Subject: Leaf stripper for our sugarcane trials

Hello,

Our research group studies how removing dry leaves affects cane yield. Stripping by hand limits the number of plots we can run. We want a remote-controlled, electric tracked machine that drives between two rows and strips the dry leaves from both in one pass. We and our partner stations would build 20 a year for our own experiments.

Our rows are 1200 to 1600 mm apart, measured between stalk centres. The leaves to remove hang between 550 and 1150 mm above the ground. Stalks must not be cut, and solid parts should stay at least 80 mm from the stalk line. One person should be able to change the row spacing within an hour.

The ground is soft after rain, with ridges of 100 mm and slopes up to 15 degrees. We need at least 2.5 km/h and the ability to turn on the headland. Each stripping tool must stand a 400 N load when it catches something. Expect dust, rain and dry leaves settling everywhere; they burn easily.

There is no mains power at the plots. We need three hours of stripping without charging or refuelling. Our chargers and spares are for 72 V, and the trial protocol fixes the installed motor power at 18 kW.

For transport it must fit a 4 m trailer bed and weigh no more than 800 kg, our hoist's limit.

The operator walks nearby, so emergency stopping should follow ISO 13850, with every tool at rest within one second. If the machine dies in a row we must be able to tow it out, but it must not run away when let go.

We can spend about €15,000 on each machine, parts and shop time together. How it is made, and by whom, is up to you.

Regards,
Cane agronomy group

---

**Reaching two rows that move**

From the middle of the lane the stalks stand 600 mm away in the narrowest rows and 800 mm in the widest. Blades would cut them, so I strip with nylon cords on spinning cages. A worn cord costs little and is replaced by threading a new one.

Two fixed rollers with long cords would be the simplest layout. With axes 345 mm from the middle, they'd need a sweep of about 505 mm to pass the far stalks by 50 mm. The axes are 690 mm apart, so the cords would tangle. I therefore keep the side cords short and move the rollers. A 250 mm cord in a bar at 117 mm radius sweeps about 330 mm, which leaves 30 mm between the two circles. Each arm slides out 200 mm, so its axis is always 255 mm from the stalks when set to the rows. The cords then cover √(330² − 255²) = 209 mm above and below the axis at 682 mm: 473 to 891 mm.

The upper leaves need something else. A second pair of side rollers would bring the motors to 2 × 3 + 4 × 4 = 22 kW, above the 18 kW allowed. One central roller behind the machine keeps to 18 kW and reaches both rows with long cords. They are cut to the row spacing and should sweep 650, 750 or 850 mm once air drag bends them back. That is an estimate to test. At 500 mm of lift its axis is at 1059 mm, so even in the narrowest rows it reaches 1059 + √(650² − 600²) = 1309 mm.

The longest cords would hit the ground with the roller low. At 400 mm of lift they clear it by 110 mm, so a switch on the mast enables this roller only from there up. With the tracks' lugs sunk in, a 100 mm ridge leaves 110 − 20 − 100 = −10 mm, so that switch must move up before release.

All three cages are alike, 275 mm across and 490 mm long. Doubling their length would strip for longer at each stalk, but the machine would grow from 3372 to 4352 mm and miss the trailer.

**Cages with a free end**

An outer bearing would need an arm round the cage, right where stalks and leaves pass. I let the cages overhang. With 400 N and a 20 kg roller acting 305 mm ahead of the front bearing, the 40 mm shaft carries 596 × 305 = 182 Nm, or 29 MPa. A catch at the cage's free end makes that 400 × 0.55 + 196 × 0.305 = 280 Nm, or 45 MPa. The shaft is 42CrMo4 in two bought pillow blocks.

The cages are aluminium to keep the overhung mass down. Rings are laser-cut, the drum is rolled and the bars are sawn tube. After welding, the two ring bores are milled in line, so that the hubs run true.

Each roller has a 4 kW, 3000 rpm motor and a ribbed belt that can slip in a jam. Pulleys of 45 and 175 mm give the side rollers 771 rpm, about 27 m/s at the tips. At that speed the third roller's tips would reach 69 m/s, so its 315 mm pulley brings it to 429 rpm and 38 m/s. I allow 1.3 kW of working load per roller, which is 16 Nm at the sides and 29 Nm at the third. The drives are rated at 48 and 85 Nm.

**Setting the width**

Spacing changes only between plots, so two powered slides aren't worth their cost. An M16 screw moves each arm 2 mm a turn, and a plunger finds holes every 50 mm. The slides are S355 tubes, 50 × 30 × 4 and 50 × 70 × 3 mm, in sleeves with 2 mm of play. At full travel 179 mm of slide stays inside. Loose, that would rattle, so a screw at each mouth clamps the slide with 8 kN, against an estimated 3.7 kN from the loaded arm. The price is 100 turns of a spanner per side.

**Driving on soft ground**

I size the tracks for 800 kg. Two standard 200 mm rubber tracks with about 820 mm on the ground give a mean pressure of 7850 / (2 × 0.2 × 0.82) = 24 kPa. With a rolling resistance of 0.15, a 15 degree slope needs 3.2 kN, or 218 Nm at each sprocket, whose pitch radius is 137.5 mm. Turning on the spot with a friction of 0.7 needs about 320 Nm. A 3 kW motor through 50:1 gives about 400 Nm at 60 rpm, which is 3.1 km/h.

Geared motors in line with the sprockets would be simplest. Each is 255 mm long, though, and only 440 mm lies between the tracks. I put them above and run a chain down to each axle in one central oil bath. Chain pull is 400 / 0.0973 = 4.1 kN, against 60 kN to break. The case bottom sets the belly clearance at 122 mm, and the chain runs 7 mm above the case's floor. The case's side plates are cut flat below, and the beam struts end as high where they meet the tracks. At 116 mm only 96 mm would stay once the tracks' 20 mm lugs have sunk in, which is less than a ridge.

Road wheels are turned from C45 and sprockets plasma-cut from wear plate. The wheel axles are hardened and chromed because the seals run on them.

**Lifting the third roller**

A carriage runs on four ball bearings in two channel uprights. The 400 N load acts 759 mm behind them, and the upper and lower bearings are 345 mm apart, so it adds 880 N to each pair. The 80 kg head and that load make 1.2 kN for the 2 kN actuator, whose screw locks itself. The carriage hangs below its booms, so at working height its bearings press near where the frame holds the mast.

**Energy, heat and stopping**

I expect a mean load of 5 kW, or 15 kWh in three hours. The 72 V, 150 Ah battery holds 10.8 kWh. A battery for the whole job would weigh some 40 kg more and couldn't be refilled at the plot. A 3.5 kW petrol range extender weighs about 25 kg. It brings heat among dry leaves, so its silencer is round and lagged, and its cooling air leaves through a sealed duct. Lagging on the can alone would leave hot metal at its neck, at its inlet joint and on the pipe above the hood, so these are lagged too. Bulkheads part engine, silencer and electrics.

Opening the stop loop brakes the rollers first and cuts the main power 2 s later; cutting it at once would take away the electrical braking. A side roller of about 0.2 kg m² needs 0.2 × 81 / 0.5 = 32 Nm to stop in half a second, within its drive's 94 Nm peak. For towing, a hand lever frees both track brakes. It has no catch, so letting go applies them.

Motor cables run under the hood. Those to the rollers hang in free loops up to clamps on the arms and the head.

**Twenty a year**

That number pays for no dies or casting patterns. The frame is mostly 35 mm square tube, 2 mm thick and 3 mm where it carries drives. Plates are laser-cut and covers folded, and threads that must line up are cut after welding.

The welded frame gets its wheels, axles and track motors, then the tracks and the chains. Battery and engine go in next, followed by the arms, mast, head and covers. Two side doors reach engine and fuses, a hatch reaches the chains, and the battery lifts out once the hood, the left shield, the engine set, the bulkhead behind it and the floor plates above the battery are removed.

**Check against the brief**

- Rows 1200 to 1600 mm: met by geometry. The widest solid parts, the cups behind the cages, stay 105 mm from the stalk line at both ends of travel with the machine centred. That leaves 25 mm for steering error; if trials show more, it needs row guidance.
- Stripping 550 to 1150 mm: 473 to 1309 mm by geometry; long-cord sweep and stalk damage to be tested.
- Spacing change within an hour: to be tested. The 18 long cords must be changed too.
- 100 mm ridges: met on firm ground with 122 mm, not shown on soft. Once the tracks' lugs have sunk in, 122 − 20 = 102 mm stay. Whether the tracks sink deeper than their lugs is to be tested on wet soil; if by over 2 mm, they must be wider or the chain case higher.
- 2.5 km/h: met, 3.1 km/h at rated speed.
- 15 degree slope and headland turns: rated torque suffices for either alone. Both at once take about 450 Nm, above the rated 400 and below the 700 Nm peak, so the motors' heating must be worked out; turning on the slope, grip, stability and brake holding to be tested.
- 400 N per tool: shaft met: 45 MPa, tripled for the keyway's notch, is 135 MPa, against a fatigue limit of about 450 MPa for quenched and tempered 42CrMo4; the whole load path to be tested.
- Three hours: about 3.5 estimated. The 15 kWh take the battery's 10.8 and at least 1.2 hours of the engine; load and fuel use to be tested.
- 72 V and 18 kW: met by the five drive motors, without the small 24 V lift motor's 0.12 kW. The agronomy group must say whether the protocol counts that.
- 4 m trailer: met, 3372 mm without the barrier described below, which must fit in the remaining 628 mm.
- 800 kg: I budgeted 630 kg, but the pieces add up to about 720 kg. The 80 kg left must also carry cables, oil and petrol, so the limit isn't shown to hold until the barrier is designed; to be weighed with it.
- ISO 13850 and one second: half a second estimated for the side rollers. The third's time, with its cords out, and the stop circuit's performance level must be worked out; both to be tested.
- Operator nearby: missed. The long cords' sweep is open behind and above, and the side cords' in front and all round. The barrier and the person sensor described below still have to be worked out, and the model has neither.
- Towing: provided for; to be tested.
- Dust, rain and fire: to be tested. The exhaust is lagged from the silencer's inlet joint to the pipe's mouth, but the two ears by which the silencer hangs come out through the lagging and are bare. The silencer reaches 350 °C, so the ears could light leaves and need a cover or a heat break. The surface temperature of lagging and ears must be measured under settled leaves.
- €15,000: not costed; quotes and shop hours must be added up before release. Shared cages and roller motors, hand-set width and tool-free processes serve it.

The weak spot is vibration. I estimate the arms' first natural frequency at 17.5 Hz at full width, against 12.9 Hz running, and the raised head's at 10 Hz against 7.1. On soft soil the whole machine may rock at 5 to 15 Hz, which the rollers can excite. That rocking must be worked out, and the pulleys changed if it falls on a running speed. The rear guard shields the machine but not the full sweep of the long cords, so the operator must keep well clear. Before release a barrier on the head must close that sweep behind and above, as far as the ground and the 80 mm to the stalks allow, and a person sensor must stop the rollers before anyone reaches what stays open, the side cages included. The sensor has to be proved among cane, and the head's natural frequency and the actuator's load worked out again with the barrier's weight.

design.py (build123d, millimetres) builds the pieces and their assembly, and ends with product, the parts list, where each made piece names the folder of its shop programs. Its other words: bodies: what moves as one, the first standing still; joins: how the copies of a body hold; joints: a tree, each at 0 in the pose drawn; stops: copies that meet at the end of a range; couples: gears, screws, belts and cables; rolls: how it runs on the floor; cables: drawn only; order: each copy with the way it comes from, and how far; show: about six seconds of the product at work; along: threaded on before the wire is fixed; yearly: how many are made in a year; spec: the ratings, loads, sizes and flows of such a product; drives: what moves each axis; tools: tool points with their payload. Part 1 of 6:

FILE: design.py
"""Inter-row sugarcane leaf stripper: a remote-controlled electric crawler with three nylon-cord rollers.

x runs to the right, y from the side rollers toward the mast, z up. The sprocket axis lies over y = 0.
"""

import math

from build123d import *


X, Y, Z, ORIGIN = Vector(1, 0, 0), Vector(0, 1, 0), Vector(0, 0, 1), Vector(0, 0, 0)
SIDES = {"left": -1, "right": 1}
ON_BASE = (Align.CENTER, Align.CENTER, Align.MIN)
UNDER_BASE = (Align.CENTER, Align.CENTER, Align.MAX)

# ---- Standard sizes
SET_SCREW_L = 8  # ISO 4026
PITCH = {3: 0.5, 4: 0.7, 6: 1, 8: 1.25, 10: 1.5, 12: 1.75, 14: 2, 16: 2}  # ISO 261 coarse threads
CLEAR = {3: 3.4, 4: 4.5, 6: 6.6, 8: 9, 10: 11, 12: 13.5, 14: 15.5}  # ISO 273 clearance holes
HEXAGON = {6: (10, 4, 5.2), 8: (13, 5.3, 6.8), 10: (16, 6.4, 8.4), 12: (18, 7.5, 10.8), 14: (21, 8.8, 12.8), 16: (24, 10, 14.8)}  # across flats, head, nut
LOCK_NUT = {8: (9.2, 12.2, 10.4), 10: (11.4, 15, 12.8), 12: (14.4, 16.9, 14.4), 14: (17, 19.7, 16.8)}  # ISO 7040 height, collar at its foot and top
WASHER = {6: (6.4, 12, 1.6), 8: (8.4, 16, 1.6), 10: (10.5, 20, 2), 12: (13, 24, 2.5), 14: (15, 28, 2.5), 16: (17, 30, 3)}  # ISO 7089 bore, outside, thickness
BEARINGS = {"6203": (17, 40, 12, 24.4), "6204": (20, 47, 14, 28.6), "6208": (40, 80, 18, 53)}  # bore, outside, width, inner ring
KEYS = {24: (8, 7, 4, 32), 40: (12, 8, 5, 40)}  # DIN 6885 by shaft: width, height, depth in the shaft, length in a roller's drive
KEY_ROOF = 3.3  # DIN 6885 depth in the hub
CIRCLIPS = {20: (1.2, 1.3, 19, 2.6, 4, 2), 40: (1.75, 1.85, 37.5, 4.4, 6, 2.5)}  # DIN 471 by shaft: thickness, groove's width and diameter, back, lug, eye
PRESS, SLIP = 0.02, 0.04  # on the diameter: a seat for an outer ring is so much under, a ground shaft that slides in so much
RIVET_NUT_D = 6  # thread
RIVET_NUT_BODY = 8.9  # body diameter
RIVET_NUT_HEAD = 9.9  # head diameter
RIVET_NUT_HT = 0.6  # head thickness
RIVET_NUT_L = 14.5  # whole length before setting
RIVET_NUT_TL = 6.5  # threaded length, at the far end
RIVET_NUT_NECK = 7.2  # bore of the thin-walled neck
RIVET_HOLE, CLINCH_HOLE = 9, 8.7  # holes for M6 rivet nuts and clinch nuts
THIN_NUT, WELD_NUT = {6: 3, 16: 8}, (17, 8)  # ISO 4035 heights; DIN 929 M10 across flats and height
PLUG_D, PLUG_PITCH, PLUG_L, PLUG_COLLAR, PLUG_RING = 16, 1.5, 12, (21, 3), (16.2, 20, 1.5)  # DIN 908 screw plug on its DIN 7603 copper ring
STAND_OFF = RIVET_NUT_HT  # what is screwed to a tube lies on the heads of its rivet nuts
P_CLIP_D = 18  # diameter of the cable, pipe or hose that it holds
P_CLIP_W = 15  # width of the steel band
P_CLIP_T = 1  # thickness of the band
P_CLIP_LINER = 1.8  # thickness of the rubber under the band
P_CLIP_BEND = 1.5  # inner radius of the upper leg's bend
P_CLIP_HOLE = 6.4  # screw hole
P_CLIP_HX = 17.0  # from the bundle's axis to the screw
P_CLIP_END = 24.5  # from the bundle's axis to the legs' end
P_CLIP_RUN = 7.85  # straight rubber on the lower leg
P_CLIP_ARC = 296  # how far the rubber goes round the loop
P_CLIP_WIDE = 17.4  # width over the rubber
CLIP_AXIS, CLIP_LEGS = P_CLIP_D / 2 + P_CLIP_LINER + P_CLIP_T, 2 * P_CLIP_T + 0.2  # heights of a P-clip's bundle and of its legs
TUBE, WALL, HEAVY_WALL = 35, 2, 3  # the frame's square tube; what carries the drives and the rollers is heavier
HALF = TUBE / 2
SKIN = 1.5  # hood, shields and wings
PLATE = 10

# ---- Tracks: 200 x 72 x 44 links
TRACK_X, TRACK_W, TRACK_PITCH, TRACK_LINKS = 320, 200, 72, 44
BAND, LUG_H, LUG_W, LUG_SKEW = 20, 20, 36, 44
GUIDE_GAP, HORN_W, HORN_L, HORN_H, TOOTH_HOLE = 26, 17, 28, 24, 36
AXLE_Z, SPROCKET_TEETH, RIM_T = 240, 12, 20
SPROCKET_R = SPROCKET_TEETH * TRACK_PITCH / (2 * math.pi)
WHEEL_D, WHEEL_W, WAIST_D, WAIST_W, WHEEL_BORE = 100, 110, 42, 66, 36
TREAD_W, WHEEL_BOSS, WHEEL_L, WHEEL_SEAL_W = 100, 56, 128, 7  # a boss at each end holds a seal DIN 3760 AS 20 x 47 x 7, whose lip runs on the axle
WHEEL_Z = LUG_H + BAND + WHEEL_D / 2
WHEEL_YS = [165 + 205 * k for k in range(5)]
WHEEL_TAP, SEAL_LEAD, SEAL_LEAD_ANGLE = 24, 3, 20  # thread length in the axle, and the cone at its ends that leads the lips on
IDLER_D, IDLER_Y, IDLER_Z, HUB_D = 280, 1122, 225, 70
BEAM_W, BEAM_T, BEAM_R, BEAM_TOP, BEAM_LOW, BEAM_FROM, BEAM_WEB_FROM, BEAM_TO = 150, 4, 5, 180, 62, 112, 142, 1190
BEAM_IN = BEAM_W - 2 * BEAM_T
BEAM_NOSE, BEAM_TAIL = (45, 26), (195, 72)  # length and rise of the cuts by which the legs follow the track's ramps
IDLER_SLOT, IDLER_SLOT_FROM = 30, 975
IDLER_BACK, IDLER_OUT = 40, 15  # the idler is drawn back so far to lift the guide horns over it, and pushed out so far to tension the track
SADDLE_FROM, SADDLE_TO, SADDLE_BOLTS = 880, 1165, [(x, y) for x in (-36, 36) for y in (922, 1035)]
LUG_T, TENSION_LUG_T, TENSION_LUG_Y, TENSION_Z, TENSION_SCREW = 12, 20, 815, 208, 90
CROSS_W, CROSS_H, CROSS_L, CROSS_YS = 60, 50, 770, (430, 680)
FLOOR_Z = BEAM_TOP + CROSS_H
TOP_ROLLER_Z, TOP_BOLT_XS = 317, (-36, 36)  # it just lifts the upper run; its bracket is bolted on the cross member
FIXTURE_D, FIXTURE_R = 5.5, 112  # three holes by which sprocket and idler disc are screwed to the mill
LOOP_D, LOOP_R, LOOP_STRAIGHT, LOOP_GAP, LOOP_Z, LOOP_YS = 12, 22, 66, 1, 135, (262, 1030)  # loops and legs keep 20 from the track
LOOP_WINDOW, LOOP_WINDOW_Z, BEAM_WINDOW, BEAM_WINDOW_YS = (30, 60), 128, (150, 70), (290, 555)  # a hook passes through the first; mud falls through the second, in the web

# ---- Chain case and final drive
CASE_X, CASE_R, WRAP_R, WRAP_T, WRAP_UP, CASE_TOP = 80, 124, 120, 3, 2, 700  # the wrap's bend is centred 2 above the axle, for the clearance over ridges
CASE_IN = CASE_X - PLATE
GASKET_T, GASKET_SET, PAPER_T = 2, 1.6, 0.5  # NBR under hatch and lid, free and as screwed down; jointing paper under the gear motors
HATCH_Z, HATCH, HATCH_WINDOW, HATCH_SCREW_X, HATCH_SCREW_Z = 372, (136, 260), (84, 214), 56, 119
CASE_RIM_T, LID, LID_WINDOW, LID_SCREW_X, LID_SCREW_Y, BREATHER_Y = 6, (2 * CASE_X, 2 * CASE_R), (96, 192), 60, 108, -20  # the breather stands between the chains
LID_SEAT = CASE_TOP + CASE_RIM_T
LID_TOP = LID_SEAT + GASKET_SET + WRAP_T
OIL_PLUGS = ((0, -104), (-75, -65))  # drain and level, from the axle: the chains dip 40 deep in gear oil; the housings' flanges and all threads into the case have sealant
CHAIN_PITCH, CHAIN_LINKS, CHAIN_X, PINION_TEETH, WHEEL_TEETH = 25.4, 48, 40, 12, 24  # ISO 606 16B-1: 4.1 kN and 20 MPa at rated torque, 60 kN to break
CHAIN_ROLLER, CHAIN_INNER, CHAIN_OUTER, CHAIN_H, TOOTH_W = 15.88, 17.02, 32, 21, 16.2
PINION_Y, CHAIN_CENTRES, PINION_HUB = 36, 378, (18, 74)
PINION_Z = AXLE_Z + math.sqrt(CHAIN_CENTRES**2 - PINION_Y**2)
CHAIN_SLACK, CHAIN_TAKE_UP = 3, 13  # the motor goes down to close a new chain, and up for 2 % of wear, which is half a pitch
GEAR_SLOT, GEAR_SLOT_Z = CHAIN_SLACK + CHAIN_TAKE_UP, (CHAIN_TAKE_UP - CHAIN_SLACK) / 2
GEAR_SPIGOT, GEAR_FLANGE, GEAR_BOLTS, GEAR_FLANGE_T = 115, (176, 172), (152, 116), 20  # the screws lie outside the motor's outline; the flange laps its slot by 12 at least
GEAR_X = CASE_X + PAPER_T
GEAR_L, GEAR_MOTOR_L, BRAKE_L, GEAR_MOTOR_D, GEAR_SHAFT, GEAR_SHAFT_L, PINION_KEY_L = 105, 115, 35, 170, 40, 64, 56
HOUSING_SPIGOT, HOUSING_FLANGE, HOUSING_FLANGE_T, HOUSING_D, HOUSING_BOLT_R, HOUSING_END = 95, 146, 12, 92, 61, 262
AXLE_FROM, AXLE_TO, AXLE_END_D, INNER_BEARING_X, OUTER_BEARING_X = 26, 324, 40, 102, 232
JACK_LUG, JACK_X, JACK_Y, JACK_GAP, JACK_SCREW = 32, 96, 66, 5, 40  # a screw under the gear motor's flange tensions the chain
AXLE_KEY_XS, AXLE_KEY_L, AXLE_TAP = (63.5, 287), 70, 27  # two keys at each end: 77 MPa on their flanks at rated torque
CHAIN_HUB_X, CHAIN_SCREW_X = 28, 62
CLIP_T, CLIP_GROOVE, CLIP_GROOVE_D = CIRCLIPS[AXLE_END_D][:3]
SEAL_X, SEAL_D, SEAL_W = 252, 60, 8  # DIN 3760 AS 60 x 80 x 8
FRONT_CROSS_L, BRACKET_R = 560, 60  # a cross member behind the case, and a bracket on each housing, take the track's pull to its beam
BRACKET_BOLTS = ((94, 198), (94, 282), (126, 282), (166, 248))
HUB_X = OUTER_BEARING_X + BEARINGS["6208"][2]
SPROCKET_X, HUB_END, SPROCKET_BOLT_R, END_WASHER_T = TRACK_X - RIM_T / 2, TRACK_X + RIM_T / 2, 50, 6

# ---- Frame
HOOD_Z, HOOD_X, HOOD_FROM, REAR_Y = 880, 336, -32, 1218
SHIELD_X, SHOULDER_Z, SHIELD_LOW = 440, 776, 455
NOSE_X, NOSE_Y, NOSE_LIP, STEP_LIP = 162, -491, 32, 40
RAIL_X, RAIL_FROM, DECK_Z, TOP_RAIL_X = 192, 85, 510, 267
RAIL_IN, RAIL_OUT = RAIL_X - HALF, RAIL_X + HALF
POST_X, POST_TOP = SHIELD_X - SKIN - STAND_OFF - HALF, 765
POST_IN = POST_X - HALF
REAR_MID = REAR_Y - HALF
TOP_FROM, TOP_Z = HOOD_FROM + 4, HOOD_Z - 2 * SKIN - STAND_OFF
LOWER_POST_YS, OUTRIGGER_YS, UNDER_CROSS_Y = (490, 800, REAR_MID), (180, 615), 1040
BEAM_STRUT_T, BEAM_STRUT_Y, BEAM_STRUT_LOW = 6, UNDER_CROSS_Y + 11, 112  # at the track's inner edge the strut ends as high as the chain case
SLEEVE_X, SLEEVE_Z, FRONT_Y, TIE_L = 387, 600, -480, 138
SLEEVE_H, DEEP_SLEEVE_H, SLEEVE_W, SLEEVE_WALL = 40, 80, 60, 4  # the rear sleeve is the deep one
SLEEVE_YS = (FRONT_Y + SLEEVE_W / 2, FRONT_Y + 1.5 * SLEEVE_W + TIE_L)
SLEEVE_TOP = SLEEVE_Z + SLEEVE_H / 2
SLEEVE_LOWS = (SLEEVE_TOP - SLEEVE_H, SLEEVE_TOP - DEEP_SLEEVE_H)
NOSE_POST_X, NOSE_POST_Y = 141.5, FRONT_Y + HALF
STAY_D, STAY_WALL, STAY_FOOT, STAY_HEAD = 22, 2.5, Vector(108, -105, 258), Vector(160, FRONT_Y + SLEEVE_W, 597)
HOOD_SCREW_YS, NOSE_SCREW_YS = (12, 470, 830, 1190), (-440, -70)
LIP_SCREWS, LIP_TAB_T = ((325, 863), (358, 835)), TOP_FROM - HOOD_FROM - SKIN  # in the front lips of hood and shield
SLOT_W, SLOT_LEAN = 4, 40  # the slanted vent slots in the wings and the left shield: (y, z, length)
WING_SLOTS = [(-105, 650 + 24 * k, 60) for k in range(5)]
SHIELD_SLOTS = [(1130, 585 + 24 * k, 45) for k in range(4)] + [(550 + 48 * k, 555, 80) for k in range(5)]
FRONT_POST_SCREW_ZS, REAR_POST_SCREW_ZS = (600, 730), (490, 620, 730)
REAR_SCREWS = [(x, DECK_Z - HALF) for x in (-380, -200, 200, 380)] + [(x, TOP_Z - HALF) for x in (-200, 200)]
STACK_AT, STACK_D, STACK_WALL, STACK_FROM, STACK_RISE, STACK_R, STACK_BEND, STACK_MOUTH, STACK_SCREW_Z = (-125, 45), 45, 2.5, 860, 45, 60, 55, 22, 890
FILLER_AT, STOP_AT, COWL_AT, COWL_SIZE = (-55, 480), (100, 645), (-5, 880), (120, 100, 44)
SIDE_STOP_AT, CHARGE_AT, REAR_GROMMET_AT = (690, 720), (690, 620), (200, 770)
DOOR, DOOR_YS, DOOR_Z, DOOR_LAP = (350, 200), (397, 985), 645, (24, 15)  # in the right shield, to the engine and to the fuses
# Two bulkheads part the engine and its tank from the silencer in front and from the electrics behind
BULKHEAD_YS, BULKHEAD_IN, BULKHEAD_SCREW_X, BULKHEAD_SCREW_ZS, WAY_D = (OUTRIGGER_YS[0] + HALF, 598), 178, 191, (650, 820), 50
FRONT_WAY_X, REAR_WAY_X, OUTER_WAY_X, WAY_ZS = 215, 235, 312, (616, 680, 745)  # where the cables pass them
FAN_AT, FAN_BEZEL, FAN_CUT, FAN_DEEP = (180, 640), 148, 124, 70
POST_CLIP_Z, BOOM_CLIP_Y = 800, 1440  # the clamps at the ends of the moving cables
# An arm's cables leave its clamp slanting rearward, and swing over the belt guard with bends of R 50 or more, 20 clear of shield and post
ARM_CLIP_AT, ARM_CLIP_TURN, ARM_WAY_X, ARM_BOW = (143, -108), 25, 222, Vector(243, 45, 794)
METER_X, METER_Z, METER_CUT, PANEL_LOW, PANEL_SCREW_X = 60, 820, (76, 39), 764, 90
METER_FACE = FRONT_Y - STAND_OFF - SKIN
SHELF_Z, SHELF_T, SHELF_TO, GUSSET_Y, ISOLATOR_AT = 777, 5, 297, -452, (203, -412)
LEVER_AT, LEVER_D, LEVER_UP, LEVER_DOWN, LEVER_LEAN, LEVER_SWING, LEVER_HOLE = Vector(236, -461, 735), 14, 235, 36, 7, 19, 8.2
BOWDEN_Z, WIRE_D, WIRE_HOLE, ADJUSTER_L, ADJUSTER_OUT, ADJUSTER_HEAD, NIPPLE = 704, 1.5, 4, 30, 9, 9, 7
SPLITTER_YS, SPLITTER_PITCH, BOWDEN_R = (-200, -98), 8, 55  # one cable from the lever pulls both brakes' cables
NIPPLE_CONE = (NIPPLE - WIRE_HOLE) / 2

# ---- Rollers
# The cages are of aluminium, and each is balanced with its hubs to G 6.3 by washers under the covers' screws.
# The side rollers run at 12.9 Hz, below the arms' first natural frequency: with the frame's give, 20 Hz closed and 17.5 Hz at full width.
CAGE_L, RING_D, RING_T, BARS = 490, 275, 8, 6
BAR, INNER_BAR, BAR_WALL, BAR_ROOT_R, DRUM_T = 20, 15, 2, 92, 2
DRUM_D, SEAM_GAP = 2 * BAR_ROOT_R - 1, 0.2  # the gap of a rolled shell's seam, in degrees
CORD_BAR_R = BAR_ROOT_R + INNER_BAR + BAR / 2
CORD_D, CORD_L, CORD_HOLE, CORD_MOUTH, CORD_ZS = 3, 250, 4, 5.4, [56 + 54 * k for k in range(8)]
CORD_CURLS = ((44, 70), (60, 50), (42, 35), (75, 75), (50, 62))  # at rest: radius, and lean toward the middle of the cage
# The third roller's cords are limp braid, 6 g/m, which keeps no curl. They are cut to the rows: 580, 710 or 850 long for 1200, 1400 or 1600 between them.
# With the air's drag they then sweep a radius of 650, 750 or 850, which is 50 past the stalks. At rest they are wound round the cage
LONG_CORD_L, LONG_CORD_LEAD = 850, 24
COVER_D, COVER_T, COVER_SCREW_R, HUB_SCREW_R, HUB_FLANGE, HUB_PILOT, BOSS_D = 190, 4, 85, 50, 120, 70, 58
ROOT_BOSS, NOSE_L, NOSE_D, NOSE_BORE, NOSE_RECESS, NOSE_WEB = 22, 26, 50, 32, 32, 10
SHAFT_D = 40
PILLOW_BLOCK_H = 49.2  # shaft height
PILLOW_BLOCK_L = 184  # length of the foot
PILLOW_BLOCK_A = 54  # width of the foot
PILLOW_BLOCK_E = 137  # bolt spacing
PILLOW_BLOCK_HOLE = 17  # bolt slot width
PILLOW_BLOCK_SLOT = 21  # bolt slot length
PILLOW_BLOCK_G = 18  # foot thickness at the bolts
PILLOW_BLOCK_TOP = 98  # height in all
PILLOW_BLOCK_BODY = 35  # width of the housing round the bearing
PILLOW_BLOCK_BORE = 40  # shaft diameter
PILLOW_BLOCK_SEAT = 80  # ball seat of the insert
PILLOW_BLOCK_B = 49.2  # inner ring's length
PILLOW_BLOCK_SHORT = 19  # inner ring from the middle to its short end
PILLOW_BLOCK_BO = 21  # insert's outer ring width
PILLOW_BLOCK_RIM = 51.8  # inner ring's outside
PILLOW_BLOCK_GRUB = 8  # two grub screws, 120 degrees apart
PILLOW_BLOCK_KEY = 4  # hexagon key for them
PILLOW_BLOCK_END = 8  # grub screws from the long end
INDEX_PLUNGER_D = 16  # body's thread
INDEX_PLUNGER_PITCH = 1.5  # thread pitch, fine
INDEX_PLUNGER_PIN = 10  # pin diameter, hardened, -0.02 to -0.05
INDEX_PLUNGER_TRAVEL = 8  # the pin stands out by, and draws back by
INDEX_PLUNGER_THREAD = 26  # thread length under the hexagon
INDEX_PLUNGER_AF = 19  # hexagon across flats
INDEX_PLUNGER_HEX = 8  # hexagon height
INDEX_PLUNGER_KNOB = 31  # knob diameter
INDEX_PLUNGER_KNOBH = 29  # knob height
SLIDE_HS, SLIDE_W, SLIDE_FROM, WIDTH_TRAVEL, OVERTRAVEL, INDEX_PITCH = (30, 70), 50, 5, 200, 3, 50  # 2 mm of play takes the tubes' tolerances and seams
SLIDE_TOP, SLIDE_CAP_T = SLEEVE_TOP - SLEEVE_WALL - 0.1, 5  # the clamps press each slide against its sleeve's roof
SLIDE_TO, YOKE, YOKE_FROM = SLEEVE_X + PLATE, 40, -490
PLUNGER_X, PLUNGER_HOLE, INDEX_HOLE, LOCK_T, LOCK_W = 300, 17, 11, 22, 45
# At each sleeve's mouth an M12 screw with a lock nut pushes a hard pad with 8 kN (20 Nm), against 3.7 kN from the arm at full width with 400 N on its drum.
# When the screw is slackened the arm sinks by 0.9 onto the pad, and slides on it
CLAMP_X, CLAMP_SCREW_L, PAD_D, PAD_T, PAD_HOLE = 352, 40, 36, 5, 37
LEAD_Y, LEAD_Z, LEAD_L, LEAD_HOLE, LEAD_PLAY, LEAD_NUT = -320, 562, 280, 19, 0.5, (50, 30)  # an M16 screw sets each arm's width; it floats in its hole, and so follows the nut
ARM_LOW = SLEEVE_TOP + 3
ARM_TOP = ARM_LOW + PLATE
ROLLER_X, ROLLER_Z, CAGE_Y, CAGE_PHASE = 345, ARM_TOP + PILLOW_BLOCK_H, -575, {-1: 10, 1: -12}
ARM_FROM, ARM_TO, ARM_IN, BLOCK_YS = -555, -160, 130, (-515, -205)
CUP_D, CUP_DEPTH, CUP_T, CUP_SCREW_XS, CUP_SCREW_ZS = 300, 41, 2, (-70, 70), (ARM_LOW + PLATE / 2, 745)
MOTOR_AT, MOTOR_D, MOTOR_L, MOTOR_SPIGOT, MOTOR_BOLT_R, MOTOR_SHAFT, MOTOR_PLUG_R, MOTOR_PLUG_Z = (205, 745), 150, 190, 60, 57.5, 24, 98, -100
MOTOR_TURN = 25  # of the motor's sockets from the belt's line, so that a socket spanner passes the belt to each bolt
BELT_LUG, BELT_LUG_GAP, BELT_JACK_Z, BELT_JACK_L = (24, 26), 9, 14, 40  # an M8 screw pushes each motor away from its roller
BELT_OUT, BELT_TAKE_UP, SMALL_PULLEY, LARGE_PULLEY, RIBS, RIB_PITCH, RIB_H = 38, 16, 45, 175, 10, 3.56, 2.4  # ISO 9982 PK
PULLEY_FROM, PULLEY_TO, SET_SCREW_AT = -20.5, 33, 26.5  # from the belt's middle
SIDE_BELT_Y = ARM_TO - PLATE + BELT_OUT
SIDE_SHAFT_FROM = CAGE_Y - CAGE_L + NOSE_RECESS + NOSE_WEB
WING_FROM, WING_TO, WING_LOW, WING_RIDGE, WING_POST_TOP, WING_SCREW_ZS = -366, -40, 585, (200, 876), 772, (665, 752)
WING_SLOPE = math.atan2(WING_RIDGE[1] - SHOULDER_Z, SHIELD_X - WING_RIDGE[0])
WING_SCREW_X, WING_LIP = 276, 11
BELT_GUARD_DEEP, BELT_GUARD_LOW, BELT_GUARD_TOP, BELT_GUARD_SCREW_ZS = 78, 585, 782, (660, 750)
BELT_GUARD_LUG_X, BELT_GUARD_LUG_W, BELT_GUARD_SLOT = 400, 24, 4  # a third screw, from below, holds the guard's outer end; its slot takes up the bends' tolerance

# ---- Mast and head
TIE_T, MAST_X, MAST_W, MAST_DEEP, MAST_WALL, MAST_LOW, MAST_TOP = 8, 92, 30, 50, 4, 135, 1500
MAST_FROM, CAP_T = REAR_Y + TIE_T, 3
MAST_Y = MAST_FROM + MAST_DEEP / 2
MAST_BUSH = 16  # through the frame's tubes at the mast's bolts
MAST_TIE_ZS, MAST_BOLT_X, RUNG_ZS, THIN_RUNG_Z = (FLOOR_Z + HALF, DECK_Z - HALF, TOP_Z - HALF), 125, (971, 1470), 1225
BOX_W, BOX_H, BOX_DEEP, BOX_T, BOX_Z, BOX_SCREW_X, RECEIVER_SCREW_X = 192, 136, 50, 2.5, 1125, 76, 52
LIFT, RAM_Y, RAM_PINS, RAM_LUG, RAM_EYE, RAM_FORK = 500, 1315, 670, 25, 28, 28.4
RAM_LOW = MAST_LOW + RAM_LUG
CARRIAGE_X, CARRIAGE_T, CARRIAGE_LOW, CARRIAGE_TOP, MAST_ROLLER_X = 50, 6, 178, RAM_LOW + RAM_PINS + RAM_LUG, 68
# The carriage hangs below its booms, so that at working height its rollers bear where the frame holds the mast. A tube and a shelf make a box of its cheeks.
# The raised head sways at 11 Hz at 400 of lift and at 10 Hz at the top, and nods at 12 and 11 Hz; the third roller runs at 7.1 Hz.
CARRIAGE_FROM, SPINE_LOW, SPINE_DEEP, HANGER_Y, RAM_NOTCH = MAST_Y - 17, 240, 50, 1316, 46
STUD_TUBE, STUD_TAP, STUD_SHIM, STUD_PLAY = (18, 22), 16, 2, 0.8  # shims of 0 to 4 set each stud to the mast as welded
MAST_ROLLERS = ((MAST_Y - 1, 200), (MAST_Y + 1, 545))  # each bears on the flange that the overhang presses it to
BOOM, BOOM_X, BOOM_Z, BOOM_FROM, BOOM_BUSH, BEARER_YS = 50, 286, 485, 1390, 22, (1540, 1717)
BOOM_TOP = BOOM_Z + BOOM / 2
# The third roller lies along the lane, behind the guard, and its long cords reach both rows: at its lowest it strips from 670 to 1250 at 1600 between them.
# It turns only from 400 of lift, where the cords clear the ground by 110: its controller's enable wire comes from an inductive switch on the mast,
# which sees a flag on the carriage from there to the top. The ram's potentiometer tells the board the height, so that it stops lowering in time.
WORK_LIFT, FLAG, SWITCH_Y, SWITCH_D, SWITCH_L, SWITCH_GAP, SWITCH_LUG_T = 400, (28, 112), 1300, 18, 60, 3, 4
SWITCH_AT = Vector(-CARRIAGE_X - 2 * CARRIAGE_T - SWITCH_GAP, SWITCH_Y, CARRIAGE_LOW + FLAG[1] + WORK_LIFT)
THIRD_Z, THIRD_CAGE_Y, THIRD_MOTOR_AT, THIRD_PULLEY = BOOM_TOP + PILLOW_BLOCK_H, 1765, (225, 745), 315
THIRD_MOTOR_Y = BEARER_YS[0] - BOOM / 2
THIRD_BELT_Y, THIRD_SHAFT_FROM = THIRD_MOTOR_Y - BELT_OUT, THIRD_CAGE_Y + CAGE_L - NOSE_RECESS - NOSE_WEB
THIRD_PLATE_FROM, THIRD_PLATE_TO, THIRD_PLATE_TOP, THIRD_COVER_SCREW_ZS, PULLEY_TRAY_H = 130, 305, 825, (560, 660), 70
GUARD_X, GUARD_Y, GUARD_T, GUARD_KNEES, GUARD_RAKE, GUARD_TOP, SKIRT = 400, 1745, 1.5, (402, 715), 30, 858, (55, 97)
RAKE_RISE = GUARD_TOP - TUBE - GUARD_KNEES[1]
TOP_BAR_Y = GUARD_Y - HALF + RAKE_RISE * math.tan(math.radians(GUARD_RAKE))
EYE_X, EYE_W, EYE_H, EYE_PIN, EYE_PIN_L, EYE_PIN_Z, EYE_SCREW = 352, 30, 42, 20, 110, 16, 20

# ---- Supply and controls
BATTERY, BATTERY_Y, TRAY_T, BATTERY_FLANGE, BATTERY_FLANGE_T, BATTERY_BAR = (340, 680, 255), 762, 2, 32, 5, 45
BATTERY_Z, BATTERY_BOLT, BATTERY_EAR = FLOOR_Z + TRAY_T + LUG_T, (150, BATTERY[1] / 2 + 17), (6, 46, 18)  # thickness, height and hole of its lifting ears
HEAT_MAT, HEAT_MAT_Y = (340, 180, 5), 485
DECK_T, ENGINE_Y, ENGINE_FEET = 6, 400, [(side * x, y) for x, y in ((178, -110), (120, 140)) for side in (-1, 1)]  # the front screws lie outside the shroud
ENGINE_PLATE_YS, GEAR_PLATE_YS, DECK_X, DECK_END = (250, 550), (645, 1152), 410, 1165  # both plates reach the side rails, and so cover the tracks
ENGINE_WINDOW, ENGINE_WINDOW_AT, DRAIN_AT, DRAIN_D = (90, 60), (-25, 270), (-150, 222), 8
# The flywheel's fan draws 0.1 m3/s in at the door, past the tank, and drives it between the fins. A shroud leads it out through the front bulkhead, 30 K warmer,
# so that the bay holds only fresh air. A foam frame seals the shroud's mouth, and lets the engine rock on its feet.
CRANK_Z, FAN_R, SHROUD_T, SHROUD_XS, SHROUD_RIM = 125, 80, 1.5, (-170, -105), 6
OUTLET, OUTLET_AT, SHROUD_SEAL_W, SHROUD_SEAL_T, SHROUD_GAP = (112, 180), (-24, 710), 12, 12, 8
# The silencer hangs on the frame by two ears, and a bellows in the header takes the engine's rocking.
SILENCER_XS, SILENCER_Z, SILENCER_R, HEADER_R, HEADER_Z, LAGGING = (-150, 0), 785, 40, 15, 765, (15, 10)  # the lagging's thickness on can and header
EXHAUST_WALL, BELLOWS_YS, BELLOWS_PITCH, CUFF_Y, SILENCER_EAR, SILENCER_EAR_XS, STACK_HOLE = 1.5, (128, 194), 6, 102, (24, 3), (-75, -20), 55
PLATE_Z = DECK_Z + STAND_OFF + DECK_T
CONTROLLER_XS, CONTROLLER_Y, CONTROLLER_H, BUS_Y, BUS_T = (-300, -150, 0, 150, 300), 795, 76, 25, 4
BUS_L, BUS_W, BUS_BOLT_X, CABLE_LUG_T, CABLE_LUG_D, CABLE_LUG_L = 630, 25, 75, 4, 19, 48
BUS_COVER_T, BUS_COVER_UP, BUS_COVER_DOWN, BUS_BARB, BUS_BARB_XS = 1.2, 28, 13, 0.8, (-225, -75, 225)
FOOT_T = 4  # the mounting feet of bought units
UNIT_Y = 1040
UNITS = {"Control box": (-260, 112), "Converter": (-60, 82), "Lift driver": (70, 62), "Contactor": (195, 36), "Fuse box": (325, 82)}  # x, and half the screws' spacing; the control box has its feet at its ends
RELAY_AT, RELAY_SCREWS = (190, 962), 42  # the charging relay lies crosswise
MAIN, HEAVY, MEDIUM, LIGHT, BOWDEN = 18, 13, 10, 6, 5  # cables: 95 mm2; 3 x 10 or 2 x 10 mm2; 25 or 2 x 6 mm2; signals and 2 x 1.5 mm2; brake release
BOARD, BOARD_CORNER, BOARD_HOLE, BOARD_HOLES, BOARD_Z, TERMINAL_Y = (160, 100, 1.6), 3, 3.2, [(x, y) for x in (-75, 0, 75) for y in (-45, 45)], 14, 35
CONTROL_BOX, CONTROL_LID_SCREWS, GLAND_XS, GLAND_Z = (200, 160, 60), [(x, y) for x in (-91, 91) for y in (-71, 71)], range(-70, 71, 20), 38


# ================================================================ Shapes that many pieces share
def at(origin, z=Z, x=None):
    """The place whose z axis points along z from origin."""
    z = Vector(z).normalized()
    return Location(Plane(origin, x_dir=x if x is not None else (Y if abs(z.X) > 0.9 else X), z_dir=z))


def polar(radius, degrees):
    return radius * math.cos(math.radians(degrees)), radius * math.sin(math.radians(degrees))


def ring_of(radius, count=6, start=30):
    return [polar(radius, start + 360 * k / count) for k in range(count)]


def chamfered(points):
    """(r, z) or (r, z, chamfer) corners of a turned profile, with the chamfers cut."""
    out = []
    for k, point in enumerate(points):
        here = Vector(point[:2])
        ends = [here + (Vector(points[n % len(points)][:2]) - here).normalized() * point[2] for n in (k - 1, k + 1)] if len(point) > 2 else [here]
        out += [(end.X, end.Y) for end in ends]
    return out


def turned(points):
    """A solid of revolution about z."""
    with BuildPart() as part:
        with BuildSketch(Plane.XZ):
            Polygon(*chamfered(points), align=None)
        revolve(axis=Axis.Z)
    return part.part


def sleeve(bore, outside, length):
    return turned([(bore / 2, 0), (outside / 2, 0), (outside / 2, length), (bore / 2, length)])


def tap_hole(d, depth):
    """A blind tapped hole down from z = 0: the thread, three pitches of core hole, the drill's point."""
    core, floor = (d - PITCH[d]) / 2, depth + 3 * PITCH[d]
    return turned([(0, 0), (d / 2, 0), (d / 2, -depth), (core, -depth), (core, -floor), (0, -floor - 0.6 * core)])


def keyseat(shaft, length=None):
    """The pocket for a parallel key in a shaft along z, open to +x."""
    width, height, depth, usual = KEYS[shaft]
    with BuildPart() as pocket:
        with BuildSketch(Plane.YZ.offset(shaft / 2 - depth)):
            SlotOverall(length or usual, width, rotation=90)
        extrude(amount=height)
    return pocket.part


def keyed_bore(shaft, keys=1):
    """A bore along z with its keyway toward +x; a second one lies opposite."""
    with BuildPart() as bore:
        with BuildSketch():
            Circle(shaft / 2)
            with PolarLocations(0, keys):
                Rectangle(shaft / 2 + KEY_ROOF, KEYS[shaft][0], align=(Align.MIN, Align.CENTER))
        extrude(amount=120, both=True)
    return bore.part


def tube(length, w=TUBE, h=TUBE, wall=WALL, holes=(), through=()):
    """Hollow section along z. holes (z, d) pierce the +x wall, through (z, d) both x walls."""
    with BuildPart() as part:
        with BuildSketch():
            RectangleRounded(w, h, 1.5 * wall)
            RectangleRounded(w - 2 * wall, h - 2 * wall, 0.5 * wall, mode=Mode.SUBTRACT)
        extrude(amount=length)
        for rows, depth in ((holes, w / 2), (through, w)):
            for z, d in rows:
                with Locations(at((w / 2, 0, z), X)):
                    Cylinder(d / 2, depth, align=UNDER_BASE, mode=Mode.SUBTRACT)
    return part.part


def plate(outline, t, holes=(), slots=(), corner=3):
    """Flat plate about z = 0: an outline or (width, height); holes (x, y, d); slots (x, y, length, width, angle)."""
    with BuildPart() as part:
        with BuildSketch() as blank:
            if len(outline) == 2:
                Rectangle(*outline)
            else:
                Polygon(*outline, align=None)
            if corner:
                fillet(blank.vertices(), corner)
            for x, y, d in holes:
                with Locations((x, y)):
                    Circle(d / 2, mode=Mode.SUBTRACT)
            for x, y, length, width, angle in slots:
                with Locations((x, y)):
                    SlotOverall(length, width, rotation=angle, mode=Mode.SUBTRACT)
        extrude(amount=t / 2, both=True)
    return part.part


def folded(points, t, length, plane, r=None):
    """Bent sheet: one face follows points on plane, the metal lies to their left, and it runs length along the normal."""
    face = [Vector(p) for p in points]
    ways = [(b - a).normalized() for a, b in zip(face, face[1:])]
    pairs = list(zip(ways[:1] + ways, ways + ways[-1:]))
    back = [p + Z.cross(a + b) * (t / (1 + a.dot(b))) for p, (a, b) in zip(face, pairs)]
    with BuildPart() as part:
        with BuildSketch(plane) as section:
            Polygon(*face, *back[::-1], align=None)
            for p, q, (a, b) in list(zip(face, back, pairs))[1:-1]:
                outer, inner = (p, q) if a.cross(b).Z > 0 else (q, p)
                fillet(section.vertices().sort_by_distance(inner)[0], r or t)
                fillet(section.vertices().sort_by_distance(outer)[0], (r or t) + t)
        extrude(amount=length, dir=plane.z_dir)
    return part.part


def across(y):
    """The x-z plane at y, for sections that run toward -y."""
    return Plane.XZ.offset(-y)


def pan(w, d, high, t, walls=(X, -X, Y, -Y)):
    """A sheet on z = 0 with walls folded up; w and d are outside sizes, and the corners stay open."""
    reach = lambda way: (w if way.X else d) / 2 - (2 * t if way in walls else 0)
    with BuildPart() as part:
        with Locations((-reach(-X), -reach(-Y))):
            Box(reach(X) + reach(-X), reach(Y) + reach(-Y), t, align=Align.MIN)
        for way in walls:
            along, edge = way.cross(Z), reach(way) + 2 * t
            start, end = (reach(side) - (1 if side in walls else 0) for side in (-along, along))
            add(folded([(edge - 4 * t, 0), (edge, 0), (edge, high)], t, start + end, Plane(along * -start, x_dir=way, z_dir=along)))
    return part.part


def bores(points, way, d, depth=20):
    """Cylinders to subtract: one through each point, along way."""
    return [at(Vector(p) - Vector(way) * (depth / 2), way) * Solid.make_cylinder(d / 2, depth) for p in points]


def wrapped(circles):
    """The straights and arcs of a belt that runs counter-clockwise round circles (x, y, r)."""
    normals = []
    for (ax, ay, ar), (bx, by, br) in zip(circles, circles[1:] + circles[:1]):
        normals.append(math.degrees(math.atan2(by - ay, bx - ax) - math.acos((ar - br) / math.hypot(bx - ax, by - ay))))
    rim = lambda c, angle: Vector(c[:2]) + Vector(polar(c[2], angle))
    with BuildLine() as loop:
        for k, circle in enumerate(circles):
            start, turn = normals[k - 1], (normals[k] - normals[k - 1]) % 360
            ThreePointArc(rim(circle, start), rim(circle, start + turn / 2), rim(circle, start + turn))
            Line(rim(circle, normals[k]), rim(circles[(k + 1) % len(circles)], normals[k]))
    return Wire(loop.edges())


def band(circles, inner, outer, width):
    """A closed band about z = 0, between two distances from the circles."""
    grown = lambda by: wrapped([(x, y, r + by) for x, y, r in circles])
    return Solid.extrude(Face(grown(outer), [grown(inner)]).moved(Pos(0, 0, -width / 2)), Z * width)


def stations(path, count, nearest):
    """Evenly spaced points of a closed path with their outward normals, the first one nearest to a point."""
    start = min(range(2000), key=lambda k: (path.position_at(k / 2000) - Vector(nearest)).length) / 2000
    sense = 1 if (path.position_at(0) - path.center(CenterOf.MASS)).cross(path.tangent_at(0)).Z > 0 else -1
    spots = [(start + sense * k / count) % 1 for k in range(count)]
    return [(path.position_at(u), path.tangent_at(u).cross(Z) * sense) for u in spots]


# ================================================================ Standard parts
def hexagon(flats, high):
    with BuildPart() as part:
        with BuildSketch():
            RegularPolygon(flats / 2, 6, major_radius=False)
        extrude(amount=high)
        add(turned([(0, 0), (flats / 2, 0), (0.58 * flats, 0.06 * flats), (0.58 * flats, high - 0.06 * flats), (flats / 2, high), (0, high)]), mode=Mode.INTERSECT)
    return part.part


def shank(d, length):
    return turned([(0, 0), (d / 2, 0), (d / 2, -length, min(0.6, d / 8)), (0, -length)])


def make_bolt(d, length):
    with BuildPart() as bolt:
        add(hexagon(*HEXAGON[d][:2]))
        add(shank(d, length))
    return bolt.part


def make_nut(d):
    return plain_nut(d, HEXAGON[d][0], HEXAGON[d][2])


def make_lock_nut(d):
    high, foot, top = LOCK_NUT[d]
    with BuildPart() as nut:
        add(make_nut(d))
        add(turned([(d / 2, HEXAGON[d][2]), (foot / 2, HEXAGON[d][2]), (top / 2, high), (d / 2, high)]))
    return nut.part


def plain_nut(d, flats, high):
    with BuildPart() as nut:
        add(hexagon(flats, high))
        Cylinder(d / 2, 40, mode=Mode.SUBTRACT)
    return nut.part


def make_thin_nut(d):
    return plain_nut(d, HEXAGON[d][0], THIN_NUT[d])


def make_weld_nut():
    return plain_nut(10, *WELD_NUT)


def make_oil_plug():
    r, high = PLUG_COLLAR[0] / 2, PLUG_COLLAR[1]
    with BuildPart() as plug:
        add(turned([(0, 0), (r, 0), (r, high, 0.5), (0, high)]))
        add(shank(PLUG_D, PLUG_L))
        with BuildSketch(Plane.XY.offset(high)):
            RegularPolygon(4, 6, major_radius=False)
        extrude(amount=-7.5, mode=Mode.SUBTRACT)
    return plug.part


def make_plug_ring():
    return sleeve(*PLUG_RING)


def make_clinch_nut():
    return turned([(3, -0.9), (CLINCH_HOLE / 2, -0.9), (CLINCH_HOLE / 2, 0), (5.5, 0), (5.5, 4), (3, 4)])


def make_rivet_nut_nut():
    with BuildPart() as nut:
        Cylinder(RIVET_NUT_HEAD / 2, RIVET_NUT_HT, align=(Align.CENTER, Align.CENTER, Align.MIN))
        Cylinder(RIVET_NUT_BODY / 2, RIVET_NUT_L - RIVET_NUT_HT, align=(Align.CENTER, Align.CENTER, Align.MAX))
        chamfer(nut.faces().sort_by(Axis.Z)[0].edges(), 0.4)
        with Locations((0, 0, (RIVET_NUT_HT - RIVET_NUT_L) / 2 - 0.3)):
            with PolarLocations(RIVET_NUT_BODY / 2, 24):  # straight knurl
                Box(0.3, 0.06 * RIVET_NUT_BODY, RIVET_NUT_L - RIVET_NUT_HT - 0.6, mode=Mode.SUBTRACT)
        Cylinder(RIVET_NUT_D / 2, 3 * RIVET_NUT_L, mode=Mode.SUBTRACT)
        with Locations((0, 0, RIVET_NUT_HT - RIVET_NUT_L + RIVET_NUT_TL)):  # the neck that folds
            Cylinder(RIVET_NUT_NECK / 2, RIVET_NUT_L, align=(Align.CENTER, Align.CENTER, Align.MIN), mode=Mode.SUBTRACT)
    return nut.part


def make_p_clip_band():
    r, b = P_CLIP_D / 2 + P_CLIP_LINER + P_CLIP_T / 2, P_CLIP_BEND + P_CLIP_T / 2  # to the middle of the band: the loop, the upper leg's bend
    zl, zu = r + P_CLIP_T / 2, 1.5 * P_CLIP_T + 0.2
    fall = math.asin((zl - zu - b) / (r + b))
    xb = (r + b) * math.cos(fall)
    deg = math.degrees(fall)
    with BuildPart() as band:
        with BuildLine(Plane.XZ) as path:
            Line((P_CLIP_END, P_CLIP_T / 2), (0, P_CLIP_T / 2))
            CenterArc((0, zl), r, -90, -270 - deg)
            CenterArc((xb, zu + b), b, 180 - deg, 90 + deg)
            Line((xb, zu), (P_CLIP_END, zu))
        with BuildSketch(Plane(origin=(P_CLIP_END, 0, P_CLIP_T / 2), x_dir=(0, 1, 0), z_dir=(-1, 0, 0))):
            Rectangle(P_CLIP_W, P_CLIP_T)
        sweep(path=path.line)
        with Locations((P_CLIP_HX, 0)):
            Cylinder(P_CLIP_HOLE / 2, 10, mode=Mode.SUBTRACT)
        fillet(band.edges().filter_by(Axis.Z).group_by(Axis.X)[-1], 0.4 * P_CLIP_W)  # the legs' rounded ends
    return band.part


def make_p_clip_liner():
    r = P_CLIP_D / 2 + P_CLIP_LINER  # the band's inside
    zl = r + P_CLIP_T
    with BuildPart() as liner:
        with BuildSketch(Plane.YZ) as channel:  # a channel that grips the band's edges
            with Locations((0, (P_CLIP_T + P_CLIP_LINER - 0.8) / 2)):
                Rectangle(P_CLIP_WIDE, P_CLIP_T + P_CLIP_LINER + 0.8)
            with Locations((0, P_CLIP_T / 2)):
                Rectangle(P_CLIP_W + 0.1, P_CLIP_T + 0.1, mode=Mode.SUBTRACT)
            with Locations((0, -0.5)):
                Rectangle(P_CLIP_W - 4, 1.2, mode=Mode.SUBTRACT)
        extrude(amount=P_CLIP_RUN)
        revolve(channel.sketch, axis=Axis((0, 0, zl), (0, 1, 0)), revolution_arc=P_CLIP_ARC)
        split(bisect_by=Plane.XY)  # the screw presses the lips flat on the face below
    return liner.part


def make_washer(d):
    return sleeve(*WASHER[d])


def socket_screw(head, d, length, key):
    top = head[-1][1]
    with BuildPart() as screw:
        add(turned(head))
        add(shank(d, length))
        with BuildSketch(Plane.XY.offset(top)):
            RegularPolygon(key / 2, 6, major_radius=False)
        extrude(amount=-0.55 * top, mode=Mode.SUBTRACT)
    return screw.part


def make_button_screw(length):
    return socket_screw([(0, 0), (5.25, 0), (5.25, 0.5), (4.75, 1.3), (3.7, 2.4), (2.4, 3.3), (0, 3.3)], 6, length, 4)


def make_cap_screw(d, length):
    head, key = {3: (5.5, 2.5), 4: (7, 3), 6: (10, 5), 10: (16, 8), 12: (18, 10)}[d]
    return socket_screw([(0, 0), (head / 2, 0), (head / 2, d, d / 10), (0, d)], d, length, key)


def make_set_screw(d):
    with BuildPart() as screw:
        add(shank(d, SET_SCREW_L))
        with BuildSketch():
            RegularPolygon(d / 4, 6, major_radius=False)
        extrude(amount=-3, mode=Mode.SUBTRACT)
    return screw.part


def make_inner_ring(size):
    bore, _, width, ring = BEARINGS[size]
    return sleeve(bore, ring, width)


def make_outer_ring(size):
    """The outer ring, with balls and seals, which lie a little deep."""
    _, outside, width, ring = BEARINGS[size]
    seal, race = ring / 2 + 0.05, outside / 2 - (outside - ring) / 5
    return turned([(seal, 0.3), (race, 0.3), (race, 0), (outside / 2, 0, 0.3), (outside / 2, width, 0.3), (race, width), (race, width - 0.3), (seal, width - 0.3)])


def make_key(shaft, length=None):
    return keyseat(shaft, length)


def make_circlip(shaft):
    t, _, groove, back, lug, eye = CIRCLIPS[shaft]
    with BuildPart() as clip:
        with BuildSketch():
            with Locations((-0.2 * back, 0)):
                Circle(groove / 2 + 0.8 * back)
            with Locations(*[((groove + lug) / 2, side * 0.8 * lug) for side in (-1, 1)]):
                Circle(0.55 * lug)
                Circle(eye / 2, mode=Mode.SUBTRACT)
            Circle(groove / 2, mode=Mode.SUBTRACT)
            Rectangle(shaft, lug / 2 + 0.2, align=(Align.MIN, Align.CENTER), mode=Mode.SUBTRACT)
        extrude(amount=t)
    return clip.part

def shaft_seal(shaft, bore, width):
    """Its open side lies on z = 0, toward the bearing."""
    lip, seat, web = shaft / 2, bore / 2, width - 3
    return turned([(lip, 1), (lip + 4, 0.5), (lip + 4, web), (seat - 2.5, web), (seat - 2.5, 0), (seat, 0, 0.5), (seat, width), (lip, width), (lip, width - 1), (lip + 1.5, web - 0.5), (lip, 2)])


def make_axle_seal():
    return shaft_seal(SEAL_D, BEARINGS["6208"][1], SEAL_W)


def make_wheel_seal():
    return shaft_seal(2 * WHEEL_AXLE_R, BEARINGS["6204"][1], WHEEL_SEAL_W)


def make_pillow_block_housing():
    hub = PILLOW_BLOCK_TOP - PILLOW_BLOCK_H
    with BuildPart() as housing:
        with BuildSketch():
            RectangleRounded(PILLOW_BLOCK_L, PILLOW_BLOCK_A, 0.3 * PILLOW_BLOCK_A)
        extrude(amount=PILLOW_BLOCK_G)
        fillet(housing.edges().group_by(Axis.Z)[-1], 2)
        with BuildSketch(Plane.XZ):
            with Locations((0, PILLOW_BLOCK_H)):
                Circle(hub)
            Polygon((-1.12 * hub, 0.5 * PILLOW_BLOCK_G), (1.12 * hub, 0.5 * PILLOW_BLOCK_G), (hub, PILLOW_BLOCK_H), (-hub, PILLOW_BLOCK_H), align=None)
        extrude(amount=PILLOW_BLOCK_BODY / 2, both=True)
        split(bisect_by=Plane.XY)  # nothing hangs below the foot
        with Locations(Pos(0, 0, PILLOW_BLOCK_H) * Rot(0, 40, 0)):  # the grease nipple
            Cylinder(3.5, hub + 3, align=(Align.CENTER, Align.CENTER, Align.MIN))
            Cylinder(2.2, hub + 7, align=(Align.CENTER, Align.CENTER, Align.MIN))
        with Locations((0, 0, PILLOW_BLOCK_H)):
            Sphere(PILLOW_BLOCK_SEAT / 2 + 0.2, mode=Mode.SUBTRACT)  # the insert swivels in this seat
        with Locations((0, PILLOW_BLOCK_BODY / 2, PILLOW_BLOCK_H)):
            Box(PILLOW_BLOCK_BO + 0.6, PILLOW_BLOCK_BODY, PILLOW_BLOCK_SEAT + 0.4, mode=Mode.SUBTRACT)  # the insert goes in here, turned on edge
        Box(1.7 * hub, PILLOW_BLOCK_A - 14, 0.6 * PILLOW_BLOCK_G, mode=Mode.SUBTRACT)  # hollow below
        with BuildSketch():
            with Locations((-PILLOW_BLOCK_E / 2, 0), (PILLOW_BLOCK_E / 2, 0)):
                SlotOverall(PILLOW_BLOCK_SLOT, PILLOW_BLOCK_HOLE)
        extrude(amount=PILLOW_BLOCK_G, mode=Mode.SUBTRACT)
    return housing.part


def make_pillow_block_outer_ring():
    with BuildPart() as ring:
        Sphere(PILLOW_BLOCK_SEAT / 2)
        Cylinder(PILLOW_BLOCK_SEAT, PILLOW_BLOCK_BO, mode=Mode.INTERSECT)
        Cylinder(PILLOW_BLOCK_RIM / 2 + 0.05, PILLOW_BLOCK_BO, mode=Mode.SUBTRACT)
        with Locations((0, 0, -PILLOW_BLOCK_BO / 2), (0, 0, PILLOW_BLOCK_BO / 2)):
            Cylinder(0.2 * PILLOW_BLOCK_RIM + 0.3 * PILLOW_BLOCK_SEAT, 2.4, mode=Mode.SUBTRACT)  # the seals lie a little deep
    return Location((0, 0, PILLOW_BLOCK_H), (90, 0, 0)) * ring.part


def make_pillow_block_inner_ring():
    with BuildPart() as ring:
        Cylinder(PILLOW_BLOCK_RIM / 2, PILLOW_BLOCK_B, align=(Align.CENTER, Align.CENTER, Align.MIN))
        chamfer(ring.edges().filter_by(GeomType.CIRCLE), 0.6)
        Cylinder(PILLOW_BLOCK_BORE / 2, 3 * PILLOW_BLOCK_B, mode=Mode.SUBTRACT)
        for turn in (80, -160):
            side = Pos(0, 0, PILLOW_BLOCK_B - PILLOW_BLOCK_END) * Rot(0, 0, turn) * Pos(PILLOW_BLOCK_RIM / 2, 0, 0) * Rot(0, 90, 0)
            with Locations(side):
                Cylinder(PILLOW_BLOCK_GRUB / 2, 1.6, mode=Mode.SUBTRACT)  # a grub screw, just under the surface
            with BuildSketch(Plane(side)):
                RegularPolygon(PILLOW_BLOCK_KEY / math.sqrt(3), 6)
            extrude(amount=-3, mode=Mode.SUBTRACT)
    return Location((0, PILLOW_BLOCK_SHORT, PILLOW_BLOCK_H), (90, 0, 0)) * ring.part


def make_grommet(hole, panel):
    """The panel lies from z = 0 up."""
    bore, seat, lip = hole / 2 - 2.5, hole / 2, hole / 2 + 1.8
    return turned([(bore, -2), (lip, -2, 0.8), (lip, 0), (seat, 0), (seat, panel), (lip, panel), (lip, panel + 2, 0.8), (bore, panel + 2)])


# ================================================================ Undercarriage
TRACK_CIRCLES = [(0, AXLE_Z, SPROCKET_R), *[(y, WHEEL_Z, (WHEEL_D + BAND) / 2) for y in (WHEEL_YS[0], WHEEL_YS[-1])], (IDLER_Y, IDLER_Z, (IDLER_D + BAND) / 2)]


def make_track():
    """Bought. It lies in its x-y plane: staggered chevron lugs outside, guide horns inside, a tooth hole in each link."""
    marks = stations(wrapped(TRACK_CIRCLES), 2 * TRACK_LINKS, (-SPROCKET_R, AXLE_Z))
    planes = [Plane(point, x_dir=Z, z_dir=outward) for point, outward in marks]
    edge, root = TRACK_W / 2 + 6, GUIDE_GAP / 2 + 3
    with BuildPart() as tread:
        add(band(TRACK_CIRCLES, 0, BAND / 2 + LUG_H + 6, TRACK_W - 2))
        add(band(TRACK_CIRCLES, BAND / 2 + LUG_H, 60, 2 * TRACK_W), mode=Mode.SUBTRACT)
        rims = [min(face.wires(), key=lambda wire: -wire.length) for face in tread.faces().filter_by(Plane.XY)]
        chamfer([e for rim in rims for e in rim.edges()], 14)
    with BuildPart() as lug:
        for depth, wide in ((-8, LUG_W + 12), (BAND / 2 + LUG_H + 2, LUG_W - 14)):
            with BuildSketch(Plane.XY.offset(depth)):
                Polygon((root, (LUG_SKEW - wide) / 2), (edge, (-LUG_SKEW - wide) / 2), (edge, (wide - LUG_SKEW) / 2), (root, (LUG_SKEW + wide) / 2), align=None)
        loft(ruled=True)
    halves = (lug.part, lug.part.mirror(Plane.YZ))
    with BuildPart() as lugs:
        add([plane.location * halves[k % 2] for k, plane in enumerate(planes)])
        add(tread.part, mode=Mode.INTERSECT)
    with BuildPart() as horn:
        for depth, wide, long in ((-4, HORN_W, HORN_L + 2), (-BAND / 2 - HORN_H, HORN_W - 9, HORN_L - 12)):
            with BuildSketch(Plane.XY.offset(depth)):
                Rectangle(wide, long)
        loft(ruled=True)
    with BuildPart() as track:
        add(band(TRACK_CIRCLES, -BAND / 2, BAND / 2, TRACK_W))
        chamfer([e for face in track.faces().filter_by(Plane.XY) for e in face.inner_wires()[0].edges()], 6)
        add(lugs.part)
        add([plane.location * Pos(side * (GUIDE_GAP + HORN_W) / 2, 0, 0) * horn.part for plane in planes[1::2] for side in (-1, 1)])
        with Locations(*planes[::2]):
            Box(GUIDE_GAP - 0.2, TOOTH_HOLE, 2 * BAND, mode=Mode.SUBTRACT)
    return track.part


def channel(start, end, leg):
    """The 150 wide section of beam, saddle and bracket: the web's outer face on z = 0, the legs toward +z or -z."""
    points = [(-BEAM_W / 2, leg), (-BEAM_W / 2, 0), (BEAM_W / 2, 0), (BEAM_W / 2, leg)]
    return folded(points if leg > 0 else points[::-1], BEAM_T, end - start, across(end), BEAM_R)


def idler_slot(start):
    with BuildPart() as slot:
        with Locations((0, start, 0)):
            Box(IDLER_SLOT, 400, 4 * BEAM_T, align=(Align.CENTER, Align.MIN, Align.CENTER))
        fillet(slot.edges().filter_by(Axis.Z), 6)
    return slot.part


def make_track_beam():
    low = BEAM_LOW - BEAM_TOP
    with BuildPart() as beam:
        add(channel(BEAM_FROM, BEAM_TO, low))
        with BuildSketch(Plane.YZ):  # the nose clears the sprocket, and the ends rise with the track
            Polygon((BEAM_FROM, -52), (BEAM_WEB_FROM, -20), (BEAM_WEB_FROM, 0), (BEAM_FROM, 0), align=None)
            Polygon((BEAM_FROM, low), (BEAM_FROM + BEAM_NOSE[0], low), (BEAM_FROM, low + BEAM_NOSE[1]), align=None)
            Polygon((BEAM_TO - BEAM_TAIL[0], low), (BEAM_TO, low), (BEAM_TO, low + BEAM_TAIL[1]), align=None)
        extrude(amount=BEAM_W, both=True, mode=Mode.SUBTRACT)
        with BuildSketch(Plane.YZ):
            with Locations(*[(y, LOOP_WINDOW_Z - BEAM_TOP) for y in LOOP_YS]):
                SlotOverall(*LOOP_WINDOW[::-1], rotation=90)
        extrude(amount=BEAM_W, both=True, mode=Mode.SUBTRACT)
        with BuildSketch():
            with Locations(*[(0, y) for y in BEAM_WINDOW_YS]):
                SlotOverall(*BEAM_WINDOW, rotation=90)
        extrude(amount=-BEAM_T, mode=Mode.SUBTRACT)
        add(idler_slot(IDLER_SLOT_FROM - IDLER_BACK), mode=Mode.SUBTRACT)
        add(bores([(0, y, WHEEL_Z - BEAM_TOP) for y in WHEEL_YS], X, CLEAR[12], 2 * BEAM_W), mode=Mode.SUBTRACT)
        add(bores(SADDLE_BOLTS, Z, CLEAR[10]), mode=Mode.SUBTRACT)
    return beam.part


def make_idler_saddle():
    with BuildPart() as saddle:
        add(channel(SADDLE_FROM, SADDLE_TO, IDLER_Z - BEAM_TOP + 28))
        add(idler_slot(IDLER_SLOT_FROM), mode=Mode.SUBTRACT)
        add(bores([(0, IDLER_Y, IDLER_Z - BEAM_TOP)], X, CLEAR[12], 2 * BEAM_W), mode=Mode.SUBTRACT)
        with BuildSketch():
            with Locations(*[(x, y + (IDLER_BACK - IDLER_OUT) / 2) for x, y in SADDLE_BOLTS]):
                SlotOverall(IDLER_BACK + IDLER_OUT + CLEAR[10], CLEAR[10], rotation=90)
        extrude(amount=BEAM_T, mode=Mode.SUBTRACT)
    return saddle.part


def make_top_bracket():
    with BuildPart() as bracket:
        add(channel(-25, 25, TOP_ROLLER_Z - FLOOR_Z + 22))
        add(bores([(0, 0, TOP_ROLLER_Z - FLOOR_Z)], X, CLEAR[12], 2 * BEAM_W), mode=Mode.SUBTRACT)
        add(bores([(x, 0) for x in TOP_BOLT_XS], Z, CLEAR[10]), mode=Mode.SUBTRACT)
    return bracket.part


def make_push_plate():
    """It reaches from leg to leg of the saddle, and so keeps the screw's thrust off the thin web."""
    right = [(BEAM_IN / 2 - BEAM_R - 1, 0), (BEAM_IN / 2, BEAM_R + 1), (BEAM_IN / 2, 45)]
    return plate(right + [(-x, z) for x, z in right[::-1]], LUG_T, corner=0)


def make_tension_lug():
    right = [(BEAM_IN / 2 - BEAM_R, 0), (BEAM_IN / 2 - BEAM_R, 24), (22, 54)]
    return plate(right + [(-x, z) for x, z in right[::-1]], TENSION_LUG_T, holes=[(0, TENSION_Z - BEAM_TOP, 16)], corner=0)


def make_lashing_loop():
    """An oblong link in the x-z plane, open in the middle of one side."""
    half = LOOP_STRAIGHT / 2
    with BuildPart() as loop:
        with BuildLine(Plane.XZ) as path:
            Line((LOOP_R, LOOP_GAP / 2), (LOOP_R, half))
            ThreePointArc((LOOP_R, half), (0, half + LOOP_R), (-LOOP_R, half))
            Line((-LOOP_R, half), (-LOOP_R, -half))
            ThreePointArc((-LOOP_R, -half), (0, -half - LOOP_R), (LOOP_R, -half))
            Line((LOOP_R, -half), (LOOP_R, -LOOP_GAP / 2))
        with BuildSketch(Plane((LOOP_R, 0, LOOP_GAP / 2))):
            Circle(LOOP_D / 2)
        sweep(path=path.wire())
    return loop.part


def wheel_bore():
    """From +z to -z: two seats for a seal and a bearing 6204, whose shoulders clear the inner rings. The room between is packed with grease."""
    end, seat = WHEEL_L / 2, WHEEL_W / 2 - BEARINGS["6204"][2]
    r = (BEARINGS["6204"][1] - PRESS) / 2
    upper = [(r, end, 0.8), (r, seat), (WHEEL_BORE / 2, seat)]
    return upper + [(p[0], -p[1], *p[2:]) for p in upper[::-1]]


WHEEL_FLANGE = [(WAIST_D / 2, WAIST_W / 2), (WHEEL_D / 2, WAIST_W / 2), (WHEEL_D / 2, TREAD_W / 2, 2), (WHEEL_BOSS / 2, TREAD_W / 2), (WHEEL_BOSS / 2, WHEEL_L / 2, 1)]
ROAD_WHEEL = [*[(p[0], -p[1], *p[2:]) for p in WHEEL_FLANGE[::-1]], *WHEEL_FLANGE, *wheel_bore()]
